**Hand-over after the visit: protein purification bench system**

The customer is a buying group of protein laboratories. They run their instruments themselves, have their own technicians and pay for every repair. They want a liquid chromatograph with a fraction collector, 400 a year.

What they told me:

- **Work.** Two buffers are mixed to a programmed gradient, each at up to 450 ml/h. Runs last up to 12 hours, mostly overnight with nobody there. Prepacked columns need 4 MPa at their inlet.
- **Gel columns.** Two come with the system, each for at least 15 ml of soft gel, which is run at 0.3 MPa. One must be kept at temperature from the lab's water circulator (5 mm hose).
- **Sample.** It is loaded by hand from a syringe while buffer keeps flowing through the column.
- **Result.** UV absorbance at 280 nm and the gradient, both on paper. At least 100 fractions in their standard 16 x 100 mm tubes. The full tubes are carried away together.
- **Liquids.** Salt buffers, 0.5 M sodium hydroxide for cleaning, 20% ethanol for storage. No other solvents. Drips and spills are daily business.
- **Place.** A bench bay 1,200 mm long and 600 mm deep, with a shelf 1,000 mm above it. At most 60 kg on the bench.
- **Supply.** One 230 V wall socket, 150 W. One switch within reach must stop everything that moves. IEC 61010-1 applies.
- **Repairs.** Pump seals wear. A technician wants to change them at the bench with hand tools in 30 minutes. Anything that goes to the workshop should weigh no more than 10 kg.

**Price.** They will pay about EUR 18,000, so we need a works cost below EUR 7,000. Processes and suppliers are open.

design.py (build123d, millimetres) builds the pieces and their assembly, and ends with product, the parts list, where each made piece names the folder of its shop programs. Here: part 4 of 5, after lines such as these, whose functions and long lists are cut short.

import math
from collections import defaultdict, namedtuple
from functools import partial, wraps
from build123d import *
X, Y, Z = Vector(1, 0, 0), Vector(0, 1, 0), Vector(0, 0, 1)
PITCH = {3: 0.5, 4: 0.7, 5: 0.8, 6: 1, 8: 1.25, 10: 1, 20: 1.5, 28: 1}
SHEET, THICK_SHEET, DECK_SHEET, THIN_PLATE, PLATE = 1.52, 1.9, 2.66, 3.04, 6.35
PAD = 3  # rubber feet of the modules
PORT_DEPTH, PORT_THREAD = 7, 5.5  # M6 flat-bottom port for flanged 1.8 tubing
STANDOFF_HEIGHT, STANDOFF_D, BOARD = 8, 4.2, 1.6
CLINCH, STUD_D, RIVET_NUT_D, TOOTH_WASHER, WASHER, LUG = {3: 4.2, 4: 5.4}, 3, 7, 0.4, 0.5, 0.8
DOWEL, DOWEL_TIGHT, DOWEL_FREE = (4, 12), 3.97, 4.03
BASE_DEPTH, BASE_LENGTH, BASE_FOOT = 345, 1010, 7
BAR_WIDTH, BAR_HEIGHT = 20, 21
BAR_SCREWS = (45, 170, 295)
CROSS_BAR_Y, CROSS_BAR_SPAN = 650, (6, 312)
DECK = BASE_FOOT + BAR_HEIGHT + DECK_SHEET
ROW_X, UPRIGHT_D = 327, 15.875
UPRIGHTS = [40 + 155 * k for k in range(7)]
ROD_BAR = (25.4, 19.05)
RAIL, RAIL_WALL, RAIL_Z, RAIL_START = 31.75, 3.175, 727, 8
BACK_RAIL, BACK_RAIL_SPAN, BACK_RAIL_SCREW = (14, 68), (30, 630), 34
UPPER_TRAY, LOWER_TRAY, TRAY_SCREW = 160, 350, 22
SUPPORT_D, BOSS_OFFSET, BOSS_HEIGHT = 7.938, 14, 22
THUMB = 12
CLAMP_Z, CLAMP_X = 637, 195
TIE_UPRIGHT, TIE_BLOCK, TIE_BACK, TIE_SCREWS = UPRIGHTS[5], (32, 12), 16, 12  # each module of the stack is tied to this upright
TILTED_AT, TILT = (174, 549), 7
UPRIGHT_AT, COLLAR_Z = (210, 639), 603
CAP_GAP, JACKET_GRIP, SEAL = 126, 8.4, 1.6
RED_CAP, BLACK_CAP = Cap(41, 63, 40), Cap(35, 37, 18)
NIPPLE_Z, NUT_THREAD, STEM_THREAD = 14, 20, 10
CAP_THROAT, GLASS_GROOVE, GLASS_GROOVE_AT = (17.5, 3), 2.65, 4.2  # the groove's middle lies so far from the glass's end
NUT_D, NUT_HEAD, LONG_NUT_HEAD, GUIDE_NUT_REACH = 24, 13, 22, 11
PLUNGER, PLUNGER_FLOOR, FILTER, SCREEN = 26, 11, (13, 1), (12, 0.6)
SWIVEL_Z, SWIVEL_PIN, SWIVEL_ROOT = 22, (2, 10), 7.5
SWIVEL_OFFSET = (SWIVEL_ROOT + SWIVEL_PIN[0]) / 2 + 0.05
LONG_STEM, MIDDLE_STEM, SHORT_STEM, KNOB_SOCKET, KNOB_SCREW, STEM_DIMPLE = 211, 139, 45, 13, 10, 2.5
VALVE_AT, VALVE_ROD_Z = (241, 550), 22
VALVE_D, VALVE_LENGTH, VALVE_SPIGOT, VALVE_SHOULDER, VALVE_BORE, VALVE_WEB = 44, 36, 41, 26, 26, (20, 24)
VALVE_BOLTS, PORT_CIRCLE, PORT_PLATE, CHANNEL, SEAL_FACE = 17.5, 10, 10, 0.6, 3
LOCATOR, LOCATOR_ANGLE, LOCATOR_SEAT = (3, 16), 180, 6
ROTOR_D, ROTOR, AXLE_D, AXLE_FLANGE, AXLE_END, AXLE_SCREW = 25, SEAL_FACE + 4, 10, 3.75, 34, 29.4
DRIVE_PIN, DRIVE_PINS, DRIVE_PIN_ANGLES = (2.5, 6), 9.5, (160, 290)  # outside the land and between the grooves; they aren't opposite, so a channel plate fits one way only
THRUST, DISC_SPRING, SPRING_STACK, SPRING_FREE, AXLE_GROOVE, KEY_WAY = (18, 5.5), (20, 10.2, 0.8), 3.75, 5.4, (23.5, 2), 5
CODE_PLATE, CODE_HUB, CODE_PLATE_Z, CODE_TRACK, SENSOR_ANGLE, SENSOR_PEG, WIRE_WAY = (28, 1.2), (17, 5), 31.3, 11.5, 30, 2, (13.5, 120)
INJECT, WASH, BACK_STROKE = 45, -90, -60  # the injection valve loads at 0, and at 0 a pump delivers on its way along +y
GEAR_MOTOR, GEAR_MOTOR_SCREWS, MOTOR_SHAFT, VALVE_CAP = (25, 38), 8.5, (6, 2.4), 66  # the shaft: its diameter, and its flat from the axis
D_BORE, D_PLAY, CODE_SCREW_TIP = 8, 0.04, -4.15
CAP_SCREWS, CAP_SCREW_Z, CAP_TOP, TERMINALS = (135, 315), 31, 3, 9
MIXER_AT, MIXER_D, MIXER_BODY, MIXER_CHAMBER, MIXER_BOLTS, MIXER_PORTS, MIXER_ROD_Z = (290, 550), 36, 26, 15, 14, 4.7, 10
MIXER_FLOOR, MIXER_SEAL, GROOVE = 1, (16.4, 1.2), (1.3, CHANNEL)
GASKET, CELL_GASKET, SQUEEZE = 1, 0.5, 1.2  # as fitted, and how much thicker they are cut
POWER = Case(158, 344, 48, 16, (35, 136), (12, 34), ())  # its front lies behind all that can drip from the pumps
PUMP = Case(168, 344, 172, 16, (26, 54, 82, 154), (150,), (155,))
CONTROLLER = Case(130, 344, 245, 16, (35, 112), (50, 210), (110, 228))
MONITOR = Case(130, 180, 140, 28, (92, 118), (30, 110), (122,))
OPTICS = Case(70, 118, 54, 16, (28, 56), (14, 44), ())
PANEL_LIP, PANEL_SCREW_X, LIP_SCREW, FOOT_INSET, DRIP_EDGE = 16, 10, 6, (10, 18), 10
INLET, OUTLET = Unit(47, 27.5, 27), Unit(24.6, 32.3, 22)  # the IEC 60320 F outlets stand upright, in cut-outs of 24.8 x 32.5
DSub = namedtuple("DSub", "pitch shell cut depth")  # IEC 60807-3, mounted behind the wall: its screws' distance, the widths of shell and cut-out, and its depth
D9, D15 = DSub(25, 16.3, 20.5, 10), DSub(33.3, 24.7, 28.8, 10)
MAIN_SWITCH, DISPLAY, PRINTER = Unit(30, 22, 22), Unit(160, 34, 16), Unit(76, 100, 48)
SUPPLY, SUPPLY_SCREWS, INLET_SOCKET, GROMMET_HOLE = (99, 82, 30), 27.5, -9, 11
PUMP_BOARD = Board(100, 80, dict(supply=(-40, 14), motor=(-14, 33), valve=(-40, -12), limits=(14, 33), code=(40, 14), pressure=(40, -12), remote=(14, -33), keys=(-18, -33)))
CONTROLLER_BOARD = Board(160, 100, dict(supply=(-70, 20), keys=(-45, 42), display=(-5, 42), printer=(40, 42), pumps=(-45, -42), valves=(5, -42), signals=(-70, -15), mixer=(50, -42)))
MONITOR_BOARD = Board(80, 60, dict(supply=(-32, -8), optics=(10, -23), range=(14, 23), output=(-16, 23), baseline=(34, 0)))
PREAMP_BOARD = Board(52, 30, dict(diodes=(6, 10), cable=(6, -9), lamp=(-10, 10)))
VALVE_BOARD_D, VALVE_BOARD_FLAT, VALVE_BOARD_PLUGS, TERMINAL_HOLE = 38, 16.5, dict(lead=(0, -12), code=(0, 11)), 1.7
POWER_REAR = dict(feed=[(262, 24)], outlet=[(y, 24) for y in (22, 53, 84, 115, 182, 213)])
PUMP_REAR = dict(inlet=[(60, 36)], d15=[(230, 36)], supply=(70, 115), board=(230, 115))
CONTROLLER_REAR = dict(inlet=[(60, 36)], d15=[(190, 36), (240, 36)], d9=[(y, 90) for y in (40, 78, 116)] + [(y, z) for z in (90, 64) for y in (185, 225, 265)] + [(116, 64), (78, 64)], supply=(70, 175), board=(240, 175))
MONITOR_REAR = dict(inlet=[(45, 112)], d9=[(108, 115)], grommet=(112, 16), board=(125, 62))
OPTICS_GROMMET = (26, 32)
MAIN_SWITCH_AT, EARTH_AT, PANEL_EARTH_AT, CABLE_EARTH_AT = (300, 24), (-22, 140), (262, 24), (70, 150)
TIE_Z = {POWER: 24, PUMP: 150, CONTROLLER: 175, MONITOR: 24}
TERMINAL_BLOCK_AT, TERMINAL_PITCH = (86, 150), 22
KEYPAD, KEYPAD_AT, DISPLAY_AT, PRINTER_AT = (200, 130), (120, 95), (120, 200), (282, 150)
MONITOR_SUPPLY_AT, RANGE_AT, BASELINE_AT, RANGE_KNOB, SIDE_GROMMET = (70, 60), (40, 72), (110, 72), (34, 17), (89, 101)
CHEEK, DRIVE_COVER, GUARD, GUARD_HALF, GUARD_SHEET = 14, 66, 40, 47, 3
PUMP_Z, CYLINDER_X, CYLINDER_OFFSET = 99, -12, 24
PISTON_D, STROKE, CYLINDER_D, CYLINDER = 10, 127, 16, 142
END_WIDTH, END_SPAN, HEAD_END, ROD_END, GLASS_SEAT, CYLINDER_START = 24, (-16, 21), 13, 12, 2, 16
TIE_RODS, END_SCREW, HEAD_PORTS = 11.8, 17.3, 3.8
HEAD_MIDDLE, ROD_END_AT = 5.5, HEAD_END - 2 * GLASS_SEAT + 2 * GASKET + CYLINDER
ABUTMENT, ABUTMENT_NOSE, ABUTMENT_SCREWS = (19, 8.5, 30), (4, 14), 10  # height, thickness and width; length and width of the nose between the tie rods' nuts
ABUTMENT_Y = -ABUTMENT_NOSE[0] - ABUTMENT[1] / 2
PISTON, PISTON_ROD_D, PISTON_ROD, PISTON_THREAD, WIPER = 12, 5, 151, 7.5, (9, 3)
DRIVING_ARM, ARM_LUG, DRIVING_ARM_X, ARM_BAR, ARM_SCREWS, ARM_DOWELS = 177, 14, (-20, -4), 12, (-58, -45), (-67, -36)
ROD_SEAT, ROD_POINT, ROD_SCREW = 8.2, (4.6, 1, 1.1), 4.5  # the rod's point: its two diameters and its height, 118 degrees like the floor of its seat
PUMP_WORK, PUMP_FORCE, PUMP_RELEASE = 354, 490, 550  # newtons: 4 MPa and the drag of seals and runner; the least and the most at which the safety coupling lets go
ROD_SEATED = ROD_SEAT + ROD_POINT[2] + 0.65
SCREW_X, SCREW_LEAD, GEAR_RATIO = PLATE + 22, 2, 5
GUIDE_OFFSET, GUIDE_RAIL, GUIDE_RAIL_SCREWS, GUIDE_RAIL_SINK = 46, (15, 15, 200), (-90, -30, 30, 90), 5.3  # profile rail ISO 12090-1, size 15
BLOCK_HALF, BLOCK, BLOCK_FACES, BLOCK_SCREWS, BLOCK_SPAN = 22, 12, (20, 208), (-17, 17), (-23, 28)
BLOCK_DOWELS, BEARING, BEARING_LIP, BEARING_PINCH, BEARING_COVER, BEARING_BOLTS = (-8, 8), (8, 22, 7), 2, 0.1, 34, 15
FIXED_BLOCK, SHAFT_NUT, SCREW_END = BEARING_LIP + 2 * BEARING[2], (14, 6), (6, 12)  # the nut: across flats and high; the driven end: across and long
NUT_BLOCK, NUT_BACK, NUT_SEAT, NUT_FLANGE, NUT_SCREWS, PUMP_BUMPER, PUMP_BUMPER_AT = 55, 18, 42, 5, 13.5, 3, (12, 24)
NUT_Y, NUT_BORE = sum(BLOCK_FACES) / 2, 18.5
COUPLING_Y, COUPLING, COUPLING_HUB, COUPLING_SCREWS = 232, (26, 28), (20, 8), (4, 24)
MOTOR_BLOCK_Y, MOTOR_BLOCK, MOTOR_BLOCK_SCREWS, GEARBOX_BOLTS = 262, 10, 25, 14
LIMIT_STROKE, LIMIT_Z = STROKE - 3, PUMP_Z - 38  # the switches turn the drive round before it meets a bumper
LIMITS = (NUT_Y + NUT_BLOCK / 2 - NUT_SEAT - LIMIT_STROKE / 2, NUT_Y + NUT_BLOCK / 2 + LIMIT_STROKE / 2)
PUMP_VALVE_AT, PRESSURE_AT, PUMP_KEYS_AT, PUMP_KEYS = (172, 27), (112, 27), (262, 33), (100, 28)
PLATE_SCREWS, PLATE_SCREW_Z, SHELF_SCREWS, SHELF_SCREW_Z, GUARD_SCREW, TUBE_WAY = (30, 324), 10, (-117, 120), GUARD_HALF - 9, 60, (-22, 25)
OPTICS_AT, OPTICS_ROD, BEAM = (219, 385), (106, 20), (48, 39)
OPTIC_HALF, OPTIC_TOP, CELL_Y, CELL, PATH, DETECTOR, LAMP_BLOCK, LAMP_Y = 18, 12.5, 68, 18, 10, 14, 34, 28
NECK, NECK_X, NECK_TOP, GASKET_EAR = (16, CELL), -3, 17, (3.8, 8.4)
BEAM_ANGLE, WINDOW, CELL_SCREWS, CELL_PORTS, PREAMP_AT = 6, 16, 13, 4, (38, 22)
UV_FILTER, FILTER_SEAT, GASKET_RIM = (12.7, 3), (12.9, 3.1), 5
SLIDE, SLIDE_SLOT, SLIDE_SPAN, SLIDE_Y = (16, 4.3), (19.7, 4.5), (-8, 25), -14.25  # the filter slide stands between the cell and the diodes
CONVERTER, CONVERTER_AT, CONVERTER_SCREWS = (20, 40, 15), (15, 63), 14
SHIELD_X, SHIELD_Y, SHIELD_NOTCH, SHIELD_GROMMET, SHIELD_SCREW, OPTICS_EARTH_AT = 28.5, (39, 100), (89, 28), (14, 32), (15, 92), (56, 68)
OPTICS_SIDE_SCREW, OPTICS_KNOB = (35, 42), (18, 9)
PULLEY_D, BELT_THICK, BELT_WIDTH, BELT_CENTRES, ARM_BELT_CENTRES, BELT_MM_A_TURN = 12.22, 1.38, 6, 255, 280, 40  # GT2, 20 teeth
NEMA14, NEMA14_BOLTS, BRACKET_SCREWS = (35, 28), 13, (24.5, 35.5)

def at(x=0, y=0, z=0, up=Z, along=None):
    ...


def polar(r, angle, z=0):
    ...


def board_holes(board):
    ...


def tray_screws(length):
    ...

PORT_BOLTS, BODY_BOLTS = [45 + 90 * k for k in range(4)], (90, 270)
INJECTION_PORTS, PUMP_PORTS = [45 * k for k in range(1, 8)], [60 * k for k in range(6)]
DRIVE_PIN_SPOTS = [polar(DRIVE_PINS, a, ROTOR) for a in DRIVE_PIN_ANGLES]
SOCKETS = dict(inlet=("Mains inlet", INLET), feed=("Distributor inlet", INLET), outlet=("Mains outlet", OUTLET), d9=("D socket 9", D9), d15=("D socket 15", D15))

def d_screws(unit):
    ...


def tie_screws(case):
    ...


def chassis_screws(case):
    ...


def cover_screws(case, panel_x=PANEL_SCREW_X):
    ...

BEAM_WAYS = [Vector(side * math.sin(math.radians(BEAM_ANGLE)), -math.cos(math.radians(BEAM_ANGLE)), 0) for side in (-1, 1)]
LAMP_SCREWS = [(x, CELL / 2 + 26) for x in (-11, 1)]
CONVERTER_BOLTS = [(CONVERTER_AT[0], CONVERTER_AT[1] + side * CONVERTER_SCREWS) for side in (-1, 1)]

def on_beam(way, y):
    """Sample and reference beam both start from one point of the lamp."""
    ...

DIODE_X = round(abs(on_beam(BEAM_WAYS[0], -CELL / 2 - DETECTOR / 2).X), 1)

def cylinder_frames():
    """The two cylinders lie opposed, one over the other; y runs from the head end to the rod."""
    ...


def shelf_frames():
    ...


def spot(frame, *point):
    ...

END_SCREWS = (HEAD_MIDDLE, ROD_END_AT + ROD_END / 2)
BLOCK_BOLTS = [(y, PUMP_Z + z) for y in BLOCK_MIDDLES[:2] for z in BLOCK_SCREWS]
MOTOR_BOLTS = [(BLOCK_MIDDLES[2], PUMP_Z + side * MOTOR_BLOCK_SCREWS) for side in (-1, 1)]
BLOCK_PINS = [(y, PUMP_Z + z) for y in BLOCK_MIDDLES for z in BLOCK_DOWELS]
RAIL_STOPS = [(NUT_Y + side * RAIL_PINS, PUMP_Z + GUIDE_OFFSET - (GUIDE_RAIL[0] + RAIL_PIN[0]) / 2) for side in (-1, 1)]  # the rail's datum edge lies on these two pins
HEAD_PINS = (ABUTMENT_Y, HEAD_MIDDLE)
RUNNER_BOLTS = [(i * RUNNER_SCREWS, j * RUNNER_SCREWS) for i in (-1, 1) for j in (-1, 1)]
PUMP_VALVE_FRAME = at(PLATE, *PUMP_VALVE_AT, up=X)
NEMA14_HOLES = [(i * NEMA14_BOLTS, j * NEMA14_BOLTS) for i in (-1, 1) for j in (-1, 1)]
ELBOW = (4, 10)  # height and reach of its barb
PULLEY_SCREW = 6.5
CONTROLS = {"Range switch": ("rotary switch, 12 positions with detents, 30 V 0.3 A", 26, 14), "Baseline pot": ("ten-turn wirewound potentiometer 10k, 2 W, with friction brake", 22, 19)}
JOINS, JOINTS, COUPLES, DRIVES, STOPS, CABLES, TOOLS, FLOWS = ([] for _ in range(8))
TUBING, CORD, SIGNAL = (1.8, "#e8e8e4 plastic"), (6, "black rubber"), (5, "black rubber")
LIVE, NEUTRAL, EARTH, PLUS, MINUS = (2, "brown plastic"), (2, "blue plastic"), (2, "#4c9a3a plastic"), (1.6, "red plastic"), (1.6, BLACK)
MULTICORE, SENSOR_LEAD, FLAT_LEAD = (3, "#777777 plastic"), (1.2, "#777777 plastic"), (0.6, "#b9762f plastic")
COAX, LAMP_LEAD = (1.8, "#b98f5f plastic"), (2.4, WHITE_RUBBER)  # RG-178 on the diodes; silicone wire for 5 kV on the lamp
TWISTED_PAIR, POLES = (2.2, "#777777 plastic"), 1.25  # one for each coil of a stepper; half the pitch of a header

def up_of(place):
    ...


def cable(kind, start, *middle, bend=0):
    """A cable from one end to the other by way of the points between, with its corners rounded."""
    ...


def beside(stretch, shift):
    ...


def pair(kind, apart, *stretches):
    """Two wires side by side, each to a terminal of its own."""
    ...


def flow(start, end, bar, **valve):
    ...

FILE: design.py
def fittings(bench, *places, reach=14, travel=15, body=None):
    """Screws a fitting into each port, and gives the ends of the tubes."""
    bench.put("Tube fitting", *places, travel=travel, body=body)
    return [bench.end(place, (0, 0, -PORT_DEPTH), reach=PORT_DEPTH + reach, body=body) for place in places]


def mount_board(bench, name, board, place, holder):
    """A board on clinched standoffs; place is the far face of the sheet."""
    bench.put("Standoff", *[place * Pos(x, y) for x, y in board_holes(board)], way=-up_of(place), travel=15, join=(holder, "press"))
    place *= Pos(0, 0, STANDOFF_HEIGHT)
    bench.put(name, place)
    bench.put("Pan screw M3x6", *[place * Pos(x, y, BOARD) for x, y in board_holes(board)], travel=20)
    return {plug: bench.end(place, (x, y, BOARD), reach=24) for plug, (x, y) in board.plugs.items()}


def mount_sockets(bench, rear, x, holder):
    """Mains sockets snap in from outside; a D-sub lies behind the wall, drawn up by its two jack posts."""
    sockets = defaultdict(list)
    for kind, (name, unit) in SOCKETS.items():
        for place in (at(x, y, z, up=X) for y, z in rear.get(kind, ())):
            if isinstance(unit, DSub):
                socket = bench.put(name, place, way=-X, travel=20)
                bench.put("Jack post", *[place * Pos(offset, 0) for offset in d_screws(unit)], travel=15)
            else:
                socket = bench.put(name, place, travel=40, join=(holder, "snap"))
            sockets[kind].append((socket, bench.frame * place))
    return sockets


def behind(socket, unit, offset=0, reach=12):
    return [("frame", spot(socket[1], offset, 0, -unit.depth - extra)) for extra in (0, reach)]


def clinch(bench, holder, *places, m=3):
    bench.put(f"Clinch nut M{m}", *places, travel=6, join=(holder, "press"))


def mount_earth(bench, holder, place, thickness=SHEET):
    """A clinched stud of its own for the earth wires, masked against paint; place is the near face of the sheet."""
    bench.put("Earth stud", place * Pos(0, 0, -thickness), way=-up_of(place), travel=12, join=(holder, "press"))
    for name, z in (("Tooth washer", 0), ("Earth lug", TOOTH_WASHER), ("Nut M3", TOOTH_WASHER + LUG)):
        bench.put(name, place * Pos(0, 0, z), travel=12)
    return bench.end(place, (11, 0, TOOTH_WASHER + 1.8), X, 10)


def mount_supply(bench, place, thickness, inlet, earth, board, reach=24, past=()):
    """The 24 V supply, wired to inlet, earth stud and board; past leads the mains wires round the inlet's body."""
    bench.put("Power supply", place)
    bench.put("Pan screw M3x6", *[place * at(x, 0, -thickness, up=-Z) for x in (-SUPPLY_SCREWS, SUPPLY_SCREWS)], travel=20)
    terminal = lambda y: bench.end(place, (SUPPLY[0] / 2 - 6, y, 16), reach=reach)
    for kind, y, pin in ((LIVE, -20, 14), (NEUTRAL, -12, 6)):
        cable(kind, behind(inlet, INLET, pin, reach - 10), beside(past, Z * y), terminal(y))
    cable(EARTH, behind(inlet, INLET, INLET_SOCKET, reach - 10), earth)
    cable(EARTH, behind(inlet, INLET, INLET_SOCKET + 5, reach - 10), beside(past, Z * -4), terminal(-4))
    cable(PLUS, terminal(12), beside(board, Y * -POLES))
    cable(MINUS, terminal(20), beside(board, Y * POLES))


def side_nuts(bench, case, holder, spots):
    clinch(bench, holder, *[at(x, y, z, up=way) for y, way in ((2 * SHEET, Y), (case.width - 2 * SHEET, -Y)) for x, z in spots])


def start_chassis(bench, case, name):
    side_nuts(bench, case, tray_ := bench.first(name), chassis_screws(case))
    return tray_


def start_panel(bench, case, name):
    side_nuts(bench, case, face := bench.first(name), [(PANEL_SCREW_X, z) for z in case.panel_screws])
    return face


def start_case(bench, case, name, rear, front=FOOT_INSET[0]):
    """Chassis with feet, sockets, earth stud and the nuts for its tie."""
    tray_ = start_chassis(bench, case, name)
    clinch(bench, tray_, *[at(case.depth - SHEET, y, z, up=-X) for y, z in tie_screws(case)])
    feet = bench.put("Foot", *[at(x, y) for x in (front, case.depth - FOOT_INSET[0]) for y in (FOOT_INSET[1], case.width - FOOT_INSET[1])], way=-Z, travel=10, join=(tray_, "glue"))
    earth = mount_earth(bench, tray_, at(case.depth + EARTH_AT[0], EARTH_AT[1], SHEET, along=-X))
    return tray_, feet, mount_sockets(bench, rear, case.depth, tray_), earth


def close_case(bench, case, *names, panel_x=PANEL_SCREW_X, knob=None):
    hoods = [bench.put(name, Location(), travel=case.height + 10) for name in names]
    spots = cover_screws(case, panel_x)
    bench.put("Tooth washer", *[at(x, case.width, z, up=Y) for x, z in spots], travel=20)  # they cut the paint, and so earth cover and panel
    bench.put("Pan screw M3x6", *[at(x, y, z, up=way) for y, way in ((0, -Y), (case.width + TOOTH_WASHER, Y)) for x, z in spots if y or (x, z) != knob], travel=20)
    if knob:
        bench.put("Cover knob", at(knob[0], 0, knob[1], up=-Y), travel=20)
    return hoods


def on_rear_wall(case, centre):
    return at(case.depth, *centre, up=-X, along=-Y)


def on_panel(centre, x=0):
    return at(x, *centre, up=-X, along=-Y)


BRIGHT_CLAMPS = ("clamp", "tilted")


def thumb_screw(boss):
    return "Bright thumb screw" if boss in BRIGHT_CLAMPS else "Thumb screw"


def stack_levels():
    """The modules of the stack from below: name, case, and the height of its floor."""
    level = DECK
    for name, case in (("distributor", POWER), ("pump B", PUMP), ("pump A", PUMP), ("controller", CONTROLLER), ("monitor", MONITOR)):
        yield name, case, level + PAD
        level += PAD + case.height


TIES = {name: at(ROW_X, TIE_UPRIGHT, level + TIE_Z[case]) for name, case, level in stack_levels()}


def build_stand(stand):
    deck = stand.first("Base deck", at(z=DECK))
    places = [at(0, 0, BASE_FOOT), at(BASE_DEPTH, BASE_LENGTH, BASE_FOOT, along=-X), at(0, CROSS_BAR_Y, BASE_FOOT)]
    for name, place in zip(("End bar", "End bar", "Cross bar"), places):
        bar = stand.put(name, place, way=-Z)
        stand.put("Sunk screw M3x8", *[place * Pos(x, BAR_WIDTH / 2, BAR_HEIGHT + DECK_SHEET) for x in BAR_SCREWS])
        stand.put("Base foot", *[place * Pos(x, BAR_WIDTH / 2) for x in (20, 325 if name == "End bar" else 270)], way=-Z, join=(bar, "glue"))
    under = DECK - DECK_SHEET - ROD_BAR[1]
    stand.put("Rod bar", at(ROW_X, 0, under), way=-Z)
    stand.put("Upright", *[at(ROW_X, y, DECK) for y in UPRIGHTS])
    stand.put("Sunk screw M8x40", *[at(ROW_X, y, under, up=-Z) for y in UPRIGHTS])
    front = ROW_X - UPRIGHT_D / 2 - BACK_RAIL[0]
    stand.put("Back rail", at(front, 0, DECK), way=-X)
    stand.put("Sunk screw M4x25", *[at(front, y, DECK + BACK_RAIL_SCREW, up=-X) for y in UPRIGHTS[:4]])
    # Bossheads and clamps are set by hand and locked; they stand fixed as they are set
    bosses = dict(clamp=(0, CLAMP_Z, Z), tilted=(2, TILTED_AT[1], Z), valve=(3, VALVE_AT[1] + VALVE_ROD_Z, -Z), upright=(3, COLLAR_Z, Z),
                  optics=(4, OPTICS_AT[1] + OPTICS_ROD[1], Z), mixer=(4, MIXER_AT[1] + MIXER_ROD_Z, Z))
    bosses = {name: at(ROW_X, UPRIGHTS[k], z, up=up) for name, (k, z, up) in bosses.items()}
    for name, place in bosses.items():
        stand.put("Bosshead" if name in BRIGHT_CLAMPS else "Black bosshead", place, way=Z, travel=RAIL_Z + BOSS_HEIGHT - place.position.Z)
        stand.put(thumb_screw(name), place * at(UPRIGHT_D / 2 + THUMB, up=X), travel=20)
    for place in TIES.values():
        stand.put("Stack tie", place, travel=RAIL_Z + TIE_BLOCK[1] - place.position.Z)
        stand.put("Lock screw", place * at(UPRIGHT_D / 2 + 12, up=X), travel=20)
    stand.put("Stud", *[at(ROW_X, y, RAIL_Z + 46) for y in UPRIGHTS])
    rail = stand.put("Top rail", at(ROW_X, 0, RAIL_Z + RAIL / 2))
    stand.put("Rivet nut", *[at(ROW_X - RAIL / 2, y, RAIL_Z + RAIL / 2, up=-X) for y in UPRIGHTS], travel=20, join=(rail, "crimp"))  # it bulges behind the wall when set
    stand.put("Top rod", *[at(ROW_X, y, RAIL_Z + RAIL) for y in UPRIGHTS])
    stand.put("Lock screw", *[at(ROW_X - 3 - 12, y, RAIL_Z + RAIL / 2, up=-X) for y in UPRIGHTS], travel=25)
    stand.put("Rail plug", at(ROW_X, RAIL_START, RAIL_Z + RAIL / 2, up=-Y), at(ROW_X, BASE_LENGTH - RAIL_START, RAIL_Z + RAIL / 2, up=Y), join=(rail, "press"))
    for name, length, z, head, up in (("Upper tray", UPPER_TRAY, RAIL_Z + RAIL, SHEET, Z), ("Lower tray", LOWER_TRAY, RAIL_Z - SHEET, 0, -Z)):
        stand.put(name, at(ROW_X, 0, z), way=X)
        stand.put("Pan screw M3x6", *[at(ROW_X, y, z + head, up=up) for y in tray_screws(length)], travel=15)
    return deck, bosses


def build_column(bench, cap, cap_name, glass, gel, bed, stem, stem_name, nut):
    """Glass in a jacket between two caps. A plunger swivels on its stem, so the stem screws it in and out without turning filter or tube; the lower one stays as it is set."""
    screwed, swivel, ends = f"{bench.name} stem", f"{bench.name} plunger", []
    bench.put(glass, at(z=-CAP_GAP / 2 - cap.glass), travel=220)
    for side, face, length, tube_name, nut_name, bodies in ((-1, -bed[0], SHORT_STEM, "Short stem", "Guide nut", (None, None)), (1, bed[1], stem, stem_name, nut, (swivel, screwed))):
        end = at(up=Z * side, along=X * side)
        if side > 0:
            packing = bench.put(gel, Location(), in_place="poured")
        bench.put("Jacket seal", end * Pos(0, 0, CAP_GAP / 2 + JACKET_GRIP + SEAL / 2))
        union = bench.aside("upper cap" if side > 0 else "lower cap", end * Pos(0, 0, CAP_GAP / 2))
        union.first(cap_name)
        union.put("Glass seal", at(z=cap.glass - GLASS_GROOVE_AT), in_place="opened")
        bench.take(union, Z * side)
        if cap is RED_CAP:
            bench.put("Hose nipple", end * at(-(cap.d - 3) / 2, 0, CAP_GAP / 2 + NIPPLE_Z, up=-X))
        adaptor = bench.aside("upper adaptor" if side > 0 else "lower adaptor", end * Pos(0, 0, face), bodies[0])
        plunger = adaptor.first("Plunger")
        adaptor.put("Plunger seal", at(z=4.3), in_place="opened")
        adaptor.put("Support screen", at(z=FILTER[1]), way=-Z)
        sieve = adaptor.put("Filter plate", Location(), way=-Z, join=(plunger, "press"))
        ends += fittings(adaptor, at(z=PLUNGER_FLOOR), reach=length + 35, travel=30)
        adaptor.put(tube_name, at(z=PLUNGER_FLOOR), body=bodies[1])
        adaptor.put("Swivel pin", *[at(SWIVEL_PIN[1] / 2, y, SWIVEL_Z, up=-X) for y in (-SWIVEL_OFFSET, SWIVEL_OFFSET)], travel=16, join=(plunger, "press"))
        bench.take(adaptor, Z * side, 110)
        guide = bench.put(nut_name, end * Pos(0, 0, CAP_GAP / 2 + cap.length), travel=length + 20)
    pitch, lift = PITCH[STEM_THREAD], CAP_GAP / 2 + cap.length - GUIDE_NUT_REACH - bed[1] - PLUNGER
    bench.joint(screwed, "screw", (0, 0, CAP_GAP / 2 + cap.length), Z, pitch=pitch, range=[0, 360 * lift / pitch])  # from the bed as it is packed; it follows a bed that settles
    bench.joint(swivel, "hinge", (0, 0, bed[1] + SWIVEL_Z), Z, on=screwed)
    STOPS.extend([{"joint": screwed, "at": 0, "between": [sieve, packing]}, {"joint": screwed, "at": 360 * lift / pitch, "between": [plunger, guide]}])
    return ends[::-1], screwed


def build_valve(bench, travel, positions):
    """The drive that all three valves share, with a sensor for each position."""
    turning, motor_z = bench.name, VALVE_LENGTH + THIN_PLATE
    body = bench.first("Valve body")
    bench.put("Locating pin", at(*polar(VALVE_BOLTS, LOCATOR_ANGLE, LOCATOR_SEAT - LOCATOR[1])), way=-Z, travel=20, join=(body, "press"))
    washer, _ = bench.unit(at(z=VALVE_WEB[0] - THRUST[1]), -Z, 40, ("Thrust housing washer", None), ("Thrust shaft washer", turning))
    JOINS.append([washer, body, "glue"])  # retaining compound
    spindle = bench.aside("axle", body=turning)
    axle = spindle.first("Valve axle")
    spindle.put("Drive pin", *[at(*p + Z * (AXLE_FLANGE - DRIVE_PIN[1])) for p in DRIVE_PIN_SPOTS], way=-Z, join=(axle, "press"))
    spindle.put("Axle seal", at(z=ROTOR + AXLE_FLANGE / 2), in_place="opened")
    spindle.put("Disc springs", at(z=ROTOR + AXLE_FLANGE))
    bench.take(spindle, -Z)
    bench.put("Code plate", Location(), body=turning)
    bench.put("Set screw M3x4", at(CODE_SCREW_TIP - 4, 0, AXLE_SCREW, up=-X), body=turning, travel=30)
    drive = bench.aside("motor")
    plate = drive.first("Valve motor plate", at(z=VALVE_LENGTH))
    motor = drive.unit(at(z=motor_z), Z, 30, ("Valve motor", None), ("Valve motor shaft", turning))
    drive.put("Sunk screw M3x6", *[at(x, 0, VALVE_LENGTH, up=-Z) for x in (-GEAR_MOTOR_SCREWS, GEAR_MOTOR_SCREWS)])
    angles = sorted(SENSOR_ANGLE + turn for turn in positions)
    sensors = [at(*polar(CODE_TRACK, a, VALVE_LENGTH), up=-Z, along=polar(1, a)) for a in angles]
    drive.put("Optical sensor", *sensors, join=(plate, "glue"))
    bench.take(drive, Z)
    bench.put("Cap screw M3x8", *[at(*polar(VALVE_BOLTS, a, motor_z)) for a in BODY_BOLTS])
    bench.joint(turning, "hinge", (0, 0, 0), Z, range=travel)
    # 690 N at a radius of 6 take 0.83 N m at a friction of 0.2, seal and bearing 0.2 more: 1.03 N m running, and 1.65 to break away at 0.3 with the seal stuck
    DRIVES.append({"joint": turning, "by": motor, "rated": 1.8, "peak": 3, "speed": 60})
    level, (radius, way) = VALVE_LENGTH - 1.8, WIRE_WAY
    tail = lambda sensor, side: bench.end(sensor, (0, 2.5 * side, 1.8), Y * side, 1)
    for a, b, first, second in zip(angles, angles[1:], sensors, sensors[1:]):  # one lead runs from sensor to sensor
        cable(SENSOR_LEAD, tail(first, -1), bench.via(polar(CODE_TRACK + 1, (a + b) / 2, level)), tail(second, 1))
    middle = bench.via(polar(CODE_TRACK + 1, (angles[-1] + way) / 2 + 5, level))
    return motor[0], tail(sensors[-1], -1) + middle + bench.via(polar(radius, way, level), polar(radius, way, motor_z + 6), polar(15, way, motor_z + GEAR_MOTOR[1] - 12))


def close_valve(bench, turning, kind, face, screw, angles):
    """Gives the mouths of the ports."""
    bench.put(f"{kind} channel plate", Location(), way=-Z, body=turning)
    bench.put(f"{kind} port plate", at(z=face), way=-Z)
    bench.put(screw, *[at(*polar(VALVE_BOLTS, a, face - PORT_PLATE), up=-Z) for a in PORT_BOLTS])
    return [at(*polar(PORT_CIRCLE, a, face - PORT_PLATE), up=-Z) for a in angles]


def build_injection_valve(bench):
    motor, sensor = build_valve(bench, [-180, 180], (0, INJECT, WASH))
    mouths = close_valve(bench, bench.name, "Injection", 0, "Cap screw M3x20", INJECTION_PORTS)
    bench.put("Fill port", fill := mouths.pop(2), travel=15)  # the syringe fills the loop through port 3
    ends = fittings(bench, *mouths)
    ends.insert(2, bench.end(fill, (0, 0, -PORT_DEPTH)))
    top = at(z=VALVE_LENGTH + THIN_PLATE + GEAR_MOTOR[1] + 0.8)
    bench.put("Valve board", top, join=(motor, "solder"))
    cap = bench.put("Valve cap", at(z=VALVE_SHOULDER), travel=80)
    bench.put("Cable grip", at(z=VALVE_SHOULDER + VALVE_CAP - CAP_TOP + SHEET), join=(cap, "snap"))
    bench.put("Pan screw M3x6", *[at(*polar(VALVE_D / 2, a, CAP_SCREW_Z), up=polar(1, a), along=Z) for a in CAP_SCREWS])
    bench.put("Long support rod", at(VALVE_D / 2, 0, VALVE_ROD_Z, up=X))
    past, (x, y) = VALVE_BOARD_FLAT + 2, VALVE_BOARD_PLUGS["code"]
    cable(SENSOR_LEAD, sensor, bench.via(*[spot(top, x, past, z) for z in (-5, BOARD + 5)]), bench.end(top, (x, y, BOARD), reach=5))
    # The sheath of the lead ends under the grip, and its six wires go on to a plug that lies flat, 4.3 high in 7 of room; it is drawn as one cable
    return ends, bench.end(top, (0, 0, BOARD), reach=45)


def build_mixer(bench):
    body = bench.first("Mixer body")
    bench.put("Stirrer drive", at(z=MIXER_BODY - 24), way=-Z, join=(body, "glue"))
    floor = bench.put("Mixer floor", at(z=MIXER_BODY))
    bench.put("Stir bar", at(z=MIXER_BODY + MIXER_FLOOR + 1.5, up=X), way=Z, join=(floor, "rests"))
    bench.put("Mixer seal", at(z=MIXER_BODY + MIXER_FLOOR + MIXER_SEAL[1] / 2))
    bench.put("Mixer chamber", at(z=MIXER_BODY + MIXER_FLOOR))
    top = MIXER_BODY + MIXER_FLOOR + MIXER_CHAMBER
    bench.put("Cap screw M3x20", *[at(*polar(MIXER_BOLTS, 60 + 120 * k, top)) for k in range(3)])
    bench.put("Short support rod", at(MIXER_D / 2, 0, MIXER_ROD_Z, up=X))
    return fittings(bench, *[at(*polar(MIXER_PORTS, 120 * k, top)) for k in range(3)], reach=22), bench.end(at(z=MIXER_BODY - 24), way=-Z, reach=25)


def build_optics(bench):
    tray_ = start_chassis(bench, OPTICS, "Optics chassis")
    earth = mount_earth(bench, tray_, at(*OPTICS_EARTH_AT, SHEET, along=-Y))
    wall, grommet = bench.aside("shield"), at(SHIELD_GROMMET[0], SHIELD_Y[0], SHIELD_GROMMET[1], up=-Y)
    clinch(wall, shield := wall.first("Lamp shield"), at(*SHIELD_SCREW, 2 * SHEET))
    wall.put("Grommet", grommet, travel=15, join=(shield, "snap"))
    bench.take(wall, Z)
    bench.put("Tooth washer", at(*SHIELD_SCREW, up=-Z), travel=20)  # it cuts the paint, and so earths the shield
    bench.put("Pan screw M3x6", at(*SHIELD_SCREW, -TOOTH_WASHER, up=-Z), travel=20)
    bench.put("Lamp converter", converter := at(*CONVERTER_AT, 2 * SHEET))
    bench.put("Pan screw M3x8", *[at(x, y, up=-Z) for x, y in CONVERTER_BOLTS], travel=20)
    board = mount_board(bench, "Preamplifier board", PREAMP_BOARD, at(*PREAMP_AT), tray_)
    train = bench.aside("light path", at(BEAM[0], CELL_Y, BEAM[1]))
    train.first("Flow cell")
    for side in (1, -1):
        for name, z in (("Cell gasket", 0), ("Quartz window", CELL_GASKET), ("Window spring ring", 3.4)):
            train.put(name, at(0, side * (PATH / 2 + z), up=Y * side, along=X * side))
    train.put("Lamp block", Location(), way=Y)
    detector = train.aside("detector")
    holder = detector.first("Detector block")
    diodes = [at(x, -CELL / 2 - DETECTOR + 6, 0, up=-Y) for x in (-DIODE_X, DIODE_X)]
    detector.put("Photodiode", *diodes, join=(holder, "glue"))
    train.take(detector, -Y)
    train.put("Cap screw M3x40", *[at(x, -CELL / 2 - DETECTOR, 0, up=-Y) for x in (-CELL_SCREWS, CELL_SCREWS)])
    train.put("Mercury lamp", lamp := at(-OPTIC_HALF, LAMP_Y, 0, up=-X))
    train.put("Set screw M3x8", at(-13, LAMP_Y, 3.45 + 8))
    train.put("Neck gasket", at(NECK_X, 0, OPTIC_TOP))
    bench.take(train, Z)
    bench.put("Pan screw M3x8", *[at(BEAM[0] + x, CELL_Y + y, 0, up=-Z) for x, y in LAMP_SCREWS])
    bench.put("Cable grip", at(OPTICS.depth, *OPTICS_GROMMET, up=X), join=(tray_, "snap"))
    front, (x, z) = bench.aside("front"), OPTICS_SIDE_SCREW
    clinch(front, start_panel(front, OPTICS, "Optics panel"), at(x, 2 * SHEET, z, up=Y))
    bench.take(front, -X)
    close_case(bench, OPTICS, "Optics cover", knob=(PANEL_SCREW_X, OPTICS.panel_screws[-1]))
    bench.put("Pan screw M3x6", at(x, 0, z, up=-Y), travel=20)
    ends = fittings(bench, *[at(*on_beam(BEAM_WAYS[0], y) + Vector(BEAM[0], CELL_Y, BEAM[1] + NECK_TOP)) for y in (CELL_PORTS, -CELL_PORTS)], reach=18)
    insert = bench.aside("filter", at(BEAM[0], CELL_Y + SLIDE_Y, BEAM[1]))
    slide = insert.first("Filter slide")
    insert.put("Interference filter", at(0, SLIDE[1] / 2 - FILTER_SEAT[1], up=Y), join=(slide, "glue"))
    bench.take(insert, Z, 30)
    JOINS.append([slide, holder, "rests"])
    bench.put("Short support rod", at(BEAM[0] + OPTIC_HALF, *OPTICS_ROD, up=X))  # set with thread locker, its flat toward the thumb screw
    for diode in diodes:
        cable(COAX, train.end(diode, (0, 0, 6), reach=10), bench.end(at(*PREAMP_AT, STANDOFF_HEIGHT), (PREAMP_BOARD.plugs["diodes"][0] + math.copysign(2, diode.position.X), PREAMP_BOARD.plugs["diodes"][1], BOARD), reach=12))
    for side in (-1, 1):
        cable(LAMP_LEAD, train.end(lamp, (2 * side, 0, 12), reach=9 + 2 * side), bench.end(converter, (3 * side, 14, CONVERTER[2]), reach=16))
    for kind, side in ((PLUS, -1), (MINUS, 1)):
        through = bench.via(*[spot(grommet, side, 0, z) for z in (9, -6)])
        cable(kind, beside(board["lamp"], X * side), through, bench.end(converter, (3 * side, -10, CONVERTER[2]), reach=12))
    return ends, board["cable"], earth + bench.via((50, 40, 26)), bench.via((58, *OPTICS_GROMMET), (OPTICS.depth + 18, *OPTICS_GROMMET))


def build_cylinder(bench, sliding):
    """A titanium tube between two end pieces, with its piston at mid stroke."""
    shoulder = PUMP.width / 2 + DRIVING_ARM / 2 - ARM_LUG + ROD_SEATED - CYLINDER_START - PISTON_ROD
    end = bench.first("Rod end", at(0, ROD_END_AT))
    bench.put("Wiper", at(0, ROD_END_AT + ROD_END - WIPER[1], up=Y), join=(end, "glue"))
    bench.put("Cylinder gasket", at(0, ROD_END_AT + GLASS_SEAT, up=-Y), way=-Y)
    bench.put("Tie rod", *[at(0, 0, z, up=Y) for z in (-TIE_RODS, TIE_RODS)], way=-Y, travel=20)
    piston = bench.aside("piston", at(0, shoulder, up=Y), sliding)
    piston.first("Piston head", at(z=-PISTON))
    piston.put("Piston seal", at(z=2.5 - PISTON), in_place="opened")
    piston.put("Piston rod", Location())
    bench.take(piston, -Y, 250)
    bench.put("Pump cylinder", at(0, HEAD_END - GLASS_SEAT + GASKET, up=Y), way=-Y, travel=165)
    bench.put("Cylinder gasket", at(0, HEAD_END - GLASS_SEAT, up=Y), way=-Y)
    bench.put("Head end", Location(), way=-Y)
    bench.put("Washer", *[at(0, 0, z, up=-Y) for z in (-TIE_RODS, TIE_RODS)])
    bench.put("Nut M3", *[at(0, -WASHER, z, up=-Y) for z in (-TIE_RODS, TIE_RODS)])  # they set the gaskets' squeeze, whatever the cylinder's length
    rinse = ROD_END_AT + ROD_END / 2
    toward = Vector(0, PUMP.width - 2 * (CYLINDER_START + rinse), -2 * CYLINDER_OFFSET)  # the other cylinder's rinse port
    bench.put("Rinse elbow", elbow := at(-END_WIDTH / 2, rinse, up=-X, along=toward), travel=15)
    return [*fittings(bench, *[at(-END_WIDTH / 2, HEAD_MIDDLE, z, up=-X) for z in (-HEAD_PORTS, HEAD_PORTS)], reach=10.5), bench.end(elbow, (ELBOW[1], 0, ELBOW[0]), X, 8)]

def build_screw_drive(pump, plate, sliding, turning, rotor):
    """Screw, bearings and motor go on the plate's dowels as one."""
    rail = at(PLATE, NUT_Y, PUMP_Z + GUIDE_OFFSET, up=X, along=-Z)
    pump.put("Dowel", *[at(PLATE - DOWEL[1] / 2, y, z, up=X) for y, z in BLOCK_PINS], travel=15, join=(plate, "press"))
    pump.put("Rail pin", *[at(0, y, z, up=X) for y, z in RAIL_STOPS], travel=15, join=(plate, "press"))
    pump.put("Guide rail", rail)
    pump.put("Cap screw M4x16", *[rail * Pos(0, y, GUIDE_RAIL[1] - GUIDE_RAIL_SINK) for y in GUIDE_RAIL_SCREWS])
    pump.put("Runner", rail, way=Y, travel=140, body=sliding)
    drive = pump.aside("screw drive", at(SCREW_X, 0, PUMP_Z))
    seat = NUT_Y + NUT_BLOCK / 2 - NUT_SEAT
    nut_block = drive.first("Nut block", at(0, NUT_Y), sliding)
    drive.put("Dowel", *[at(DRIVING_ARM_X[1] - SCREW_X + DOWEL[1] / 2, PUMP.width / 2 + y, up=-X) for y in ARM_DOWELS], travel=15, body=sliding, join=(nut_block, "press"))
    screw, nut = drive.place("Ball screw", at(0, BLOCK_FACES[0], up=Y), turning), drive.place("Ball nut", at(0, seat, up=Y), sliding)
    drive.step([screw, nut], -Y, 170)
    drive.put("Cap screw M4x12", *[at(0, seat - NUT_FLANGE, z, up=-Y) for z in (-NUT_SCREWS, NUT_SCREWS)], body=sliding, travel=20)
    floating, fixed = (drive.aside(name, at(0, face)) for name, face in zip(("floating end", "fixed end"), BLOCK_FACES))
    supports = floating.first("Bearing block"), fixed.first("Fixed bearing block")
    rings = (floating.unit(at(up=-Y), Y, 20, ("Bearing outer ring", None), ("Bearing inner ring", turning)),
             fixed.unit(at(0, BEARING_LIP, up=Y), Y, 20, ("Pair outer rings", None), ("Pair inner rings", turning)))
    fixed.put("Bearing cover", cover_ := at(0, FIXED_BLOCK, up=Y))
    fixed.put("Pan screw M3x10", *[cover_ * Pos(polar(BEARING_BOLTS, a, THIN_PLATE)) for a in PORT_BOLTS], travel=20)
    for side, holder, support, (_, inner) in zip((-1, 1), (floating, fixed), supports, rings):
        bumper = holder.put("Pump bumper", at(PUMP_BUMPER_AT[0], 0, PUMP_BUMPER_AT[1], up=-Y * side), join=(support, "glue"))
        JOINS.append([inner, screw, "press"])
        drive.take(holder, Y * side)
        STOPS.append({"joint": sliding, "at": side * STROKE / 2, "between": [nut_block, bumper]})
    drive.put("Shaft nut", at(0, BLOCK_FACES[1] + FIXED_BLOCK, up=Y), travel=30, body=turning)  # it closes the pair's preload: the screw has no end play, whichever way the thrust goes
    geared = drive.aside("gear motor", at(0, MOTOR_BLOCK_Y))
    geared.first("Motor block")
    face = at(0, MOTOR_BLOCK, up=Y)
    motor = geared.unit(face, Y, 40, ("Pump motor", None), ("Pump rotor", rotor), ("Gearbox output", turning))
    geared.put("Cap screw M3x16", *[face * at(*polar(GEARBOX_BOLTS, a, -MOTOR_BLOCK), up=-Z) for a in PORT_BOLTS])
    geared.put("Coupling", at(0, COUPLING_Y - MOTOR_BLOCK_Y, up=Y), way=-Y, body=turning)
    drive.take(geared, Y, 20)
    drive.put("Set screw M4x6", *[at(d / 2 + 6, COUPLING_Y + y, up=X) for d, y in zip((SCREW_END[0], 8), COUPLING_SCREWS)], body=turning)
    pump.take(drive, X)
    pump.put("Cap screw M4x16", *[at(SCREW_X + NUT_BACK, NUT_Y + y, PUMP_Z + GUIDE_OFFSET + z, up=X) for y, z in RUNNER_BOLTS], body=sliding)
    pump.put("Cap screw M4x50", *[at(SCREW_X + BLOCK_HALF, y, z, up=X) for y, z in BLOCK_BOLTS + MOTOR_BOLTS], travel=70)
    return screw, nut, *motor


def build_pump(bench):
    sliding, turning, rotor, middle = bench.name, f"{bench.name} screw", f"{bench.name} rotor", PUMP.width / 2
    tray_, feet, sockets, earth = start_case(bench, PUMP, "Pump chassis", PUMP_REAR, PLATE + 12)
    board = mount_board(bench, "Pump board", PUMP_BOARD, on_rear_wall(PUMP, PUMP_REAR["board"]), tray_)
    mount_supply(bench, at(PUMP.depth - SHEET, *PUMP_REAR["supply"], up=-X), SHEET, sockets["inlet"][0], earth, board["supply"])
    front = bench.aside("front")
    plate = front.first("Pump plate")
    front.put("Dowel", *[frame * at(DOWEL[1] / 2 - CYLINDER_X, y, up=-X) for frame in cylinder_frames() for y in HEAD_PINS], travel=15, join=(plate, "press"))
    front.put("Abutment", *cylinder_frames(), way=-X)
    front.put("Cap screw M4x25", *[frame * at(-CYLINDER_X - ABUTMENT[0], ABUTMENT_Y, side * ABUTMENT_SCREWS, up=-X) for frame in cylinder_frames() for side in (-1, 1)])
    for name, frame in zip(("Rod cover", "Tubing cover"), shelf_frames()):
        shelf = front.aside(name.lower(), frame)
        clinch(shelf, holder := shelf.first(name), at(GUARD_SHEET - GUARD + SHEET, GUARD_SCREW, SHELF_SCREW_Z, up=X))
        shelf.put("Grommet", *[at(TUBE_WAY[0], side * TUBE_WAY[1], GUARD_HALF) for side in (-1, 1)], travel=15, join=(holder, "snap"))
        front.take(shelf, -X)
        front.put("Pan screw M3x6", *[frame * at(-SHEET, y, SHELF_SCREW_Z, up=-X) for y in SHELF_SCREWS])
    heads, lines = front.aside("heads"), []
    heads.first("Driving arm", at(0, middle, PUMP_Z), sliding)
    for side, frame in zip((1, -1), cylinder_frames()):
        cylinder = heads.aside("upper" if side > 0 else "lower", frame)
        lines.append(build_cylinder(cylinder, sliding))
        heads.take(cylinder, -Y * side, 30)
        heads.put("Set screw M5x6", at(CYLINDER_X - PISTON_ROD_D / 2 - 6, middle + side * (DRIVING_ARM / 2 - ARM_LUG + ROD_SCREW), PUMP_Z + side * CYLINDER_OFFSET, up=-X), body=sliding)
    front.take(heads, -X)
    seats = [frame * at(-END_WIDTH / 2, y, END_SCREW, up=-X) for frame in cylinder_frames() for y in END_SCREWS]  # a cylinder comes off from the front
    front.put("Washer", *seats)
    front.put("Cap screw M3x30", *[seat * Pos(0, 0, WASHER) for seat in seats])
    limits = [at(PLATE, y, LIMIT_Z, up=X, along=Z) for y in LIMITS]
    front.put("Limit switch", *limits)
    front.put("Pan screw M3x8", *[place * Pos(-5, 0, 3) for place in limits])
    screw, nut, motor, inside, output = build_screw_drive(front, plate, sliding, turning, rotor)
    front.put("Cap screw M4x25", *[at(DRIVING_ARM_X[0], middle + y, PUMP_Z, up=-X) for y in ARM_SCREWS], body=sliding)
    valve = front.aside("valve drive", PUMP_VALVE_FRAME)
    valve.name = f"{bench.name} valve"
    _, code = build_valve(valve, [BACK_STROKE, 0], (BACK_STROKE, 0))
    front.take(valve, X)
    front.put("Sunk screw M3x12", *[PUMP_VALVE_FRAME * at(*polar(VALVE_BOLTS, a, -PLATE), up=-Z) for a in BODY_BOLTS])  # the drive stays put when the plates are changed
    face_side = front.aside("valve", PUMP_VALVE_FRAME)
    face_side.steps = front.steps
    valve_ports = fittings(face_side, *close_valve(face_side, valve.name, "Pump", -PLATE, "Cap screw M3x25", PUMP_PORTS))
    front.put("Pressure sensor", gauge := on_panel(PRESSURE_AT))
    pressure = fittings(front, *[gauge * Pos(x, 0, 12) for x in (-4.5, 4.5)])
    front.put("Pump keypad", on_panel(PUMP_KEYS_AT), join=(plate, "glue"))
    clinch(bench, tray_, *[at(PLATE + SHEET, y, PLATE_SCREW_Z, up=X) for y in PLATE_SCREWS])
    bench.take(front, -X, 120)
    bench.put("Pan screw M3x10", *[at(0, y, PLATE_SCREW_Z, up=-X) for y in PLATE_SCREWS])
    hoods = close_case(bench, PUMP, "Drive cover", "Pump cover", panel_x=PLATE / 2)
    bench.put("Safety cover", at(0, middle, PUMP_Z), way=-X)
    bench.put("Pan screw M3x6", *[at(-GUARD, middle + side * GUARD_SCREW, PUMP_Z + side * SHELF_SCREW_Z, up=-X) for side in (-1, 1)])

    bench.joint(sliding, "slide", (PLATE + GUIDE_RAIL[1] / 2, NUT_Y, PUMP_Z + GUIDE_OFFSET), Y, range=[-STROKE / 2, STROKE / 2])
    for name in (turning, rotor):
        bench.joint(name, "hinge", (SCREW_X, MOTOR_BLOCK_Y, PUMP_Z), Y)
    COUPLES.extend([{"follows": turning, "drive": sliding, "ratio": -360 / SCREW_LEAD, "between": [screw, nut], "unit": True},
                    {"follows": rotor, "drive": turning, "ratio": GEAR_RATIO, "between": [inside, output], "unit": True}])
    # 354 N take 0.14 N m at the screw (lead 2, 90%, 0.015 for the preloads). At 0.5 A the motor gives 0.43 there, less detent and gearbox: three times as much, so it loses no steps.
    # The safety coupling lets go at 0.2 N m whatever the driver is set to: 490 to 550 N, or 6.5 MPa at the most in a blocked cylinder.
    # The board steps only while a sensor shows the valve open, and stops at the gauge's limit, or when a limit switch doesn't come within the steps of a stroke.
    DRIVES.append({"joint": sliding, "by": [motor, inside], "rated": PUMP_FORCE, "peak": PUMP_RELEASE, "speed": 1.8})

    pair(TWISTED_PAIR, Y * 5, bench.end(at(SCREW_X + 21, MOTOR_BLOCK_Y + 70, PUMP_Z, up=X), reach=30), board["motor"])
    for place, y in zip(limits, LIMITS):
        pair(SENSOR_LEAD, Y * 2.5, bench.end(place, (3, 0, 14), reach=60), beside(board["limits"], Y * (4 if y > NUT_Y else -4)))
    pair(SENSOR_LEAD, Z * 2.5, bench.end(gauge, (0, 0, -10), -Z, 85), board["pressure"])
    cable(SENSOR_LEAD, code, bench.via((100, 168, 48)), board["code"])
    for kind, x in ((PLUS, -TERMINALS), (MINUS, TERMINALS)):
        cable(kind, valve.end(at(x, 0, VALVE_LENGTH + THIN_PLATE + GEAR_MOTOR[1] + 3)), beside(board["valve"], Z * math.copysign(POLES, x)))
    cable(FLAT_LEAD, bench.end(at(0, *PUMP_KEYS_AT, up=X), reach=100), board["keys"])
    cable(MULTICORE, behind(sockets["d15"][0], D15, reach=22), board["remote"])
    (upper, lower), run, (x, apart) = lines, -END_WIDTH - 10.5, TUBE_WAY
    for line, port, y, z in ((upper[0], 1, apart - 1, 108), (upper[1], 2, -apart - 1, 104), (lower[0], 4, 1 - apart, 66), (lower[1], 5, apart + 1, 70)):
        cable(TUBING, line, bench.via((run, middle + y, z), (x, middle + y, 61), (x, middle + y, 44)), valve_ports[port])
    cable((3.1, TUBING[1]), upper[2], lower[2])
    cable(TUBING, valve_ports[3], pressure[0])
    flow(valve_ports[4], valve_ports[3], 40, open={valve.name: 0}, shut={valve.name: BACK_STROKE})
    return feet, hoods, sockets, valve_ports[0], pressure[1]


def build_distributor(bench):
    tray_, feet, sockets, earth = start_case(bench, POWER, "Distributor chassis", POWER_REAR)
    terminal, screws = at(*TERMINAL_BLOCK_AT, SHEET), (-TERMINAL_PITCH / 2, TERMINAL_PITCH / 2)
    clinch(bench, tray_, *[terminal * at(0, y, -SHEET, up=-Z) for y in screws])
    bench.put("Terminal block", terminal)
    bench.put("Pan screw M3x8", *[terminal * Pos(0, y, 4) for y in screws])
    front = bench.aside("front")
    face = start_panel(front, POWER, "Distributor panel")
    panel_earth = mount_earth(front, face, at(SHEET, *PANEL_EARTH_AT, up=X, along=-Y))
    front.put("Main switch", switch := on_panel(MAIN_SWITCH_AT), join=(face, "snap"))
    bench.take(front, -X)
    pole = lambda y, x: bench.end(terminal, (x, y, 16), reach=14)
    for kind, y, pin in ((LIVE, TERMINAL_PITCH, 1), (NEUTRAL, 0, -1)):
        cable(kind, behind(sockets["feed"][0], INLET, 10 + 4 * pin), bench.end(switch, (6 * pin, 5, -MAIN_SWITCH.depth), -Z))
        cable(kind, bench.end(switch, (6 * pin, -5, -MAIN_SWITCH.depth), -Z), pole(y, -5))
    cable(EARTH, behind(sockets["feed"][0], INLET, INLET_SOCKET), earth)
    cable(EARTH, behind(sockets["feed"][0], INLET, INLET_SOCKET + 5), pole(-TERMINAL_PITCH, -5))
    cable(EARTH, panel_earth, bench.via((30, 200, 30)), pole(-TERMINAL_PITCH, -8))
    for outlet in sockets["outlet"]:
        for kind, y, pin in ((LIVE, TERMINAL_PITCH, 7), (NEUTRAL, 0, -7), (EARTH, -TERMINAL_PITCH, 0)):
            cable(kind, pole(y, 5), behind(outlet, OUTLET, pin))
    return feet, close_case(bench, POWER, "Distributor cover"), sockets


def build_controller(bench):
    tray_, feet, sockets, earth = start_case(bench, CONTROLLER, "Controller chassis", CONTROLLER_REAR)
    board = mount_board(bench, "Controller board", CONTROLLER_BOARD, on_rear_wall(CONTROLLER, CONTROLLER_REAR["board"]), tray_)
    mount_supply(bench, at(CONTROLLER.depth - SHEET, *CONTROLLER_REAR["supply"], up=-X), SHEET, sockets["inlet"][0], earth, board["supply"])
    front = bench.aside("front")
    face = start_panel(front, CONTROLLER, "Controller panel")
    front.put("Controller keypad", on_panel(KEYPAD_AT), join=(face, "glue"))
    cable(FLAT_LEAD, bench.end(on_panel(KEYPAD_AT), way=-Z, reach=60), board["keys"])
    for name, centre, unit in (("Display", DISPLAY_AT, DISPLAY), ("Printer", PRINTER_AT, PRINTER)):
        front.put(name, on_panel(centre), join=(face, "snap"))
        cable(MULTICORE, bench.end(on_panel(centre), (0, 0, -unit.depth), -Z), board[name.lower()])
    bench.take(front, -X, 70)
    for socket in sockets["d15"]:
        cable(MULTICORE, behind(socket, D15, reach=30), board["pumps"])
    for k, socket in enumerate(sockets["d9"]):
        cable(MULTICORE, behind(socket, D9, reach=30), board["valves" if 3 <= k < 9 else "mixer" if k == 10 else "signals"])
    return feet, close_case(bench, CONTROLLER, "Controller cover"), sockets


def build_monitor(bench):
    tray_, feet, sockets, earth = start_case(bench, MONITOR, "Monitor chassis", MONITOR_REAR)
    board = mount_board(bench, "Monitor board", MONITOR_BOARD, on_rear_wall(MONITOR, MONITOR_REAR["board"]), tray_)
    floor = at(*MONITOR_SUPPLY_AT, SHEET, along=Y)
    mount_supply(bench, floor, SHEET, sockets["inlet"][0], earth, board["supply"])
    cable_earth = mount_earth(bench, tray_, at(*CABLE_EARTH_AT, SHEET, along=-Y))
    bench.put("Cable grip", at(MONITOR.depth, *MONITOR_REAR["grommet"], up=X), join=(tray_, "snap"))
    front = bench.aside("front")
    start_panel(front, MONITOR, "Monitor panel")
    for name, body, centre in zip(CONTROLS, ("range", "baseline"), (RANGE_AT, BASELINE_AT)):
        held = front.unit(control := on_panel(centre, SHEET), X, 30, (name, None), (f"{name} shaft", body))
        front.put("Switch nut", on_panel(centre))
        front.put(f"{body.title()} knob", knob := on_panel(centre, -2), body=body)
        front.put("Set screw M3x8", knob * at(11, 0, 9.5, up=X), body=body, travel=15)
        bench.joint(body, "hinge", (0, *centre), X, holds_by=held)
        pair(TWISTED_PAIR, Z * 5, bench.end(control, (0, 0, -CONTROLS[name][2]), -Z), board[body])
    bench.take(front, -X)
    hoods = close_case(bench, MONITOR, "Monitor cover")
    bench.put("Grommet", at(SIDE_GROMMET[0], 0, SIDE_GROMMET[1], up=-Y), join=(hoods[0], "snap"))
    cable(MULTICORE, behind(sockets["d9"][0], D9, reach=25), board["output"])
    y, z = MONITOR_REAR["grommet"]
    return feet, sockets, board["optics"], cable_earth, bench.via((96, 120, z), (114, y + 3, z), (MONITOR.depth - 8, y, z), (MONITOR.depth + 45, y, z))


def build_stepper(bench, turning):
    """A stepper on its bracket; origin on the underside of the bracket."""
    bench.first("Motor bracket")
    motor = bench.unit(at(z=THIN_PLATE), Z, 40, ("Stepper stator", None), ("Stepper rotor", turning))
    bench.put("Sunk screw M3x6", *[at(x, y, up=-Z) for x, y in NEMA14_HOLES])
    return motor


def build_belt(bench, name, motor_at, drop, idler_at):
    """Motor and pulley of one axis. drop: from the bracket to the middle of the belt."""
    turning, drive = f"{name} motor", bench.aside(f"{name} motor", motor_at)
    motor = build_stepper(drive, turning)
    pulley = drive.put("Pulley", at(z=-drop), way=-Z, body=turning)
    drive.put("Set screw M3x3", at(-5, 0, PULLEY_SCREW - drop, up=-X), body=turning)
    bench.take(drive, up_of(motor_at), 120)
    bench.put("Cap screw M4x8", *[motor_at * Pos(0, y, THIN_PLATE) for y in BRACKET_SCREWS])
    axis = up_of(motor_at)
    bench.joint(turning, "hinge", spot(motor_at, 0, 0, -drop), axis, on=bench.body)
    bench.joint(f"{name} idler", "hinge", idler_at.position, axis, on=bench.body)
    # 0.08 N m at 150 rpm on a pitch radius of 6.37; the motor slips at 18 N, too little to hurt a finger in the belt
    DRIVES.append({"joint": name, "by": motor, "rated": 12, "peak": 18, "speed": 100})
    return pulley


def mount_idler(bench, name, place, screw, flange=Z):
    hub, wheel = bench.place("Idler hub", place), bench.place("Idler wheel", place * at(up=flange), f"{name} idler")
    bench.step([hub, wheel], up_of(place), 30)
    bench.put(screw, place * Pos(0, 0, 5.5))
    return wheel


def couple_belt(name, pulley, idler, clamp, belt, sign):
    COUPLES.extend([{"follows": f"{name} motor", "drive": name, "ratio": sign * 360 / BELT_MM_A_TURN, "between": [pulley, clamp], "belt": belt},
                    {"follows": f"{name} idler", "drive": f"{name} motor", "between": [idler, pulley], "belt": belt}])
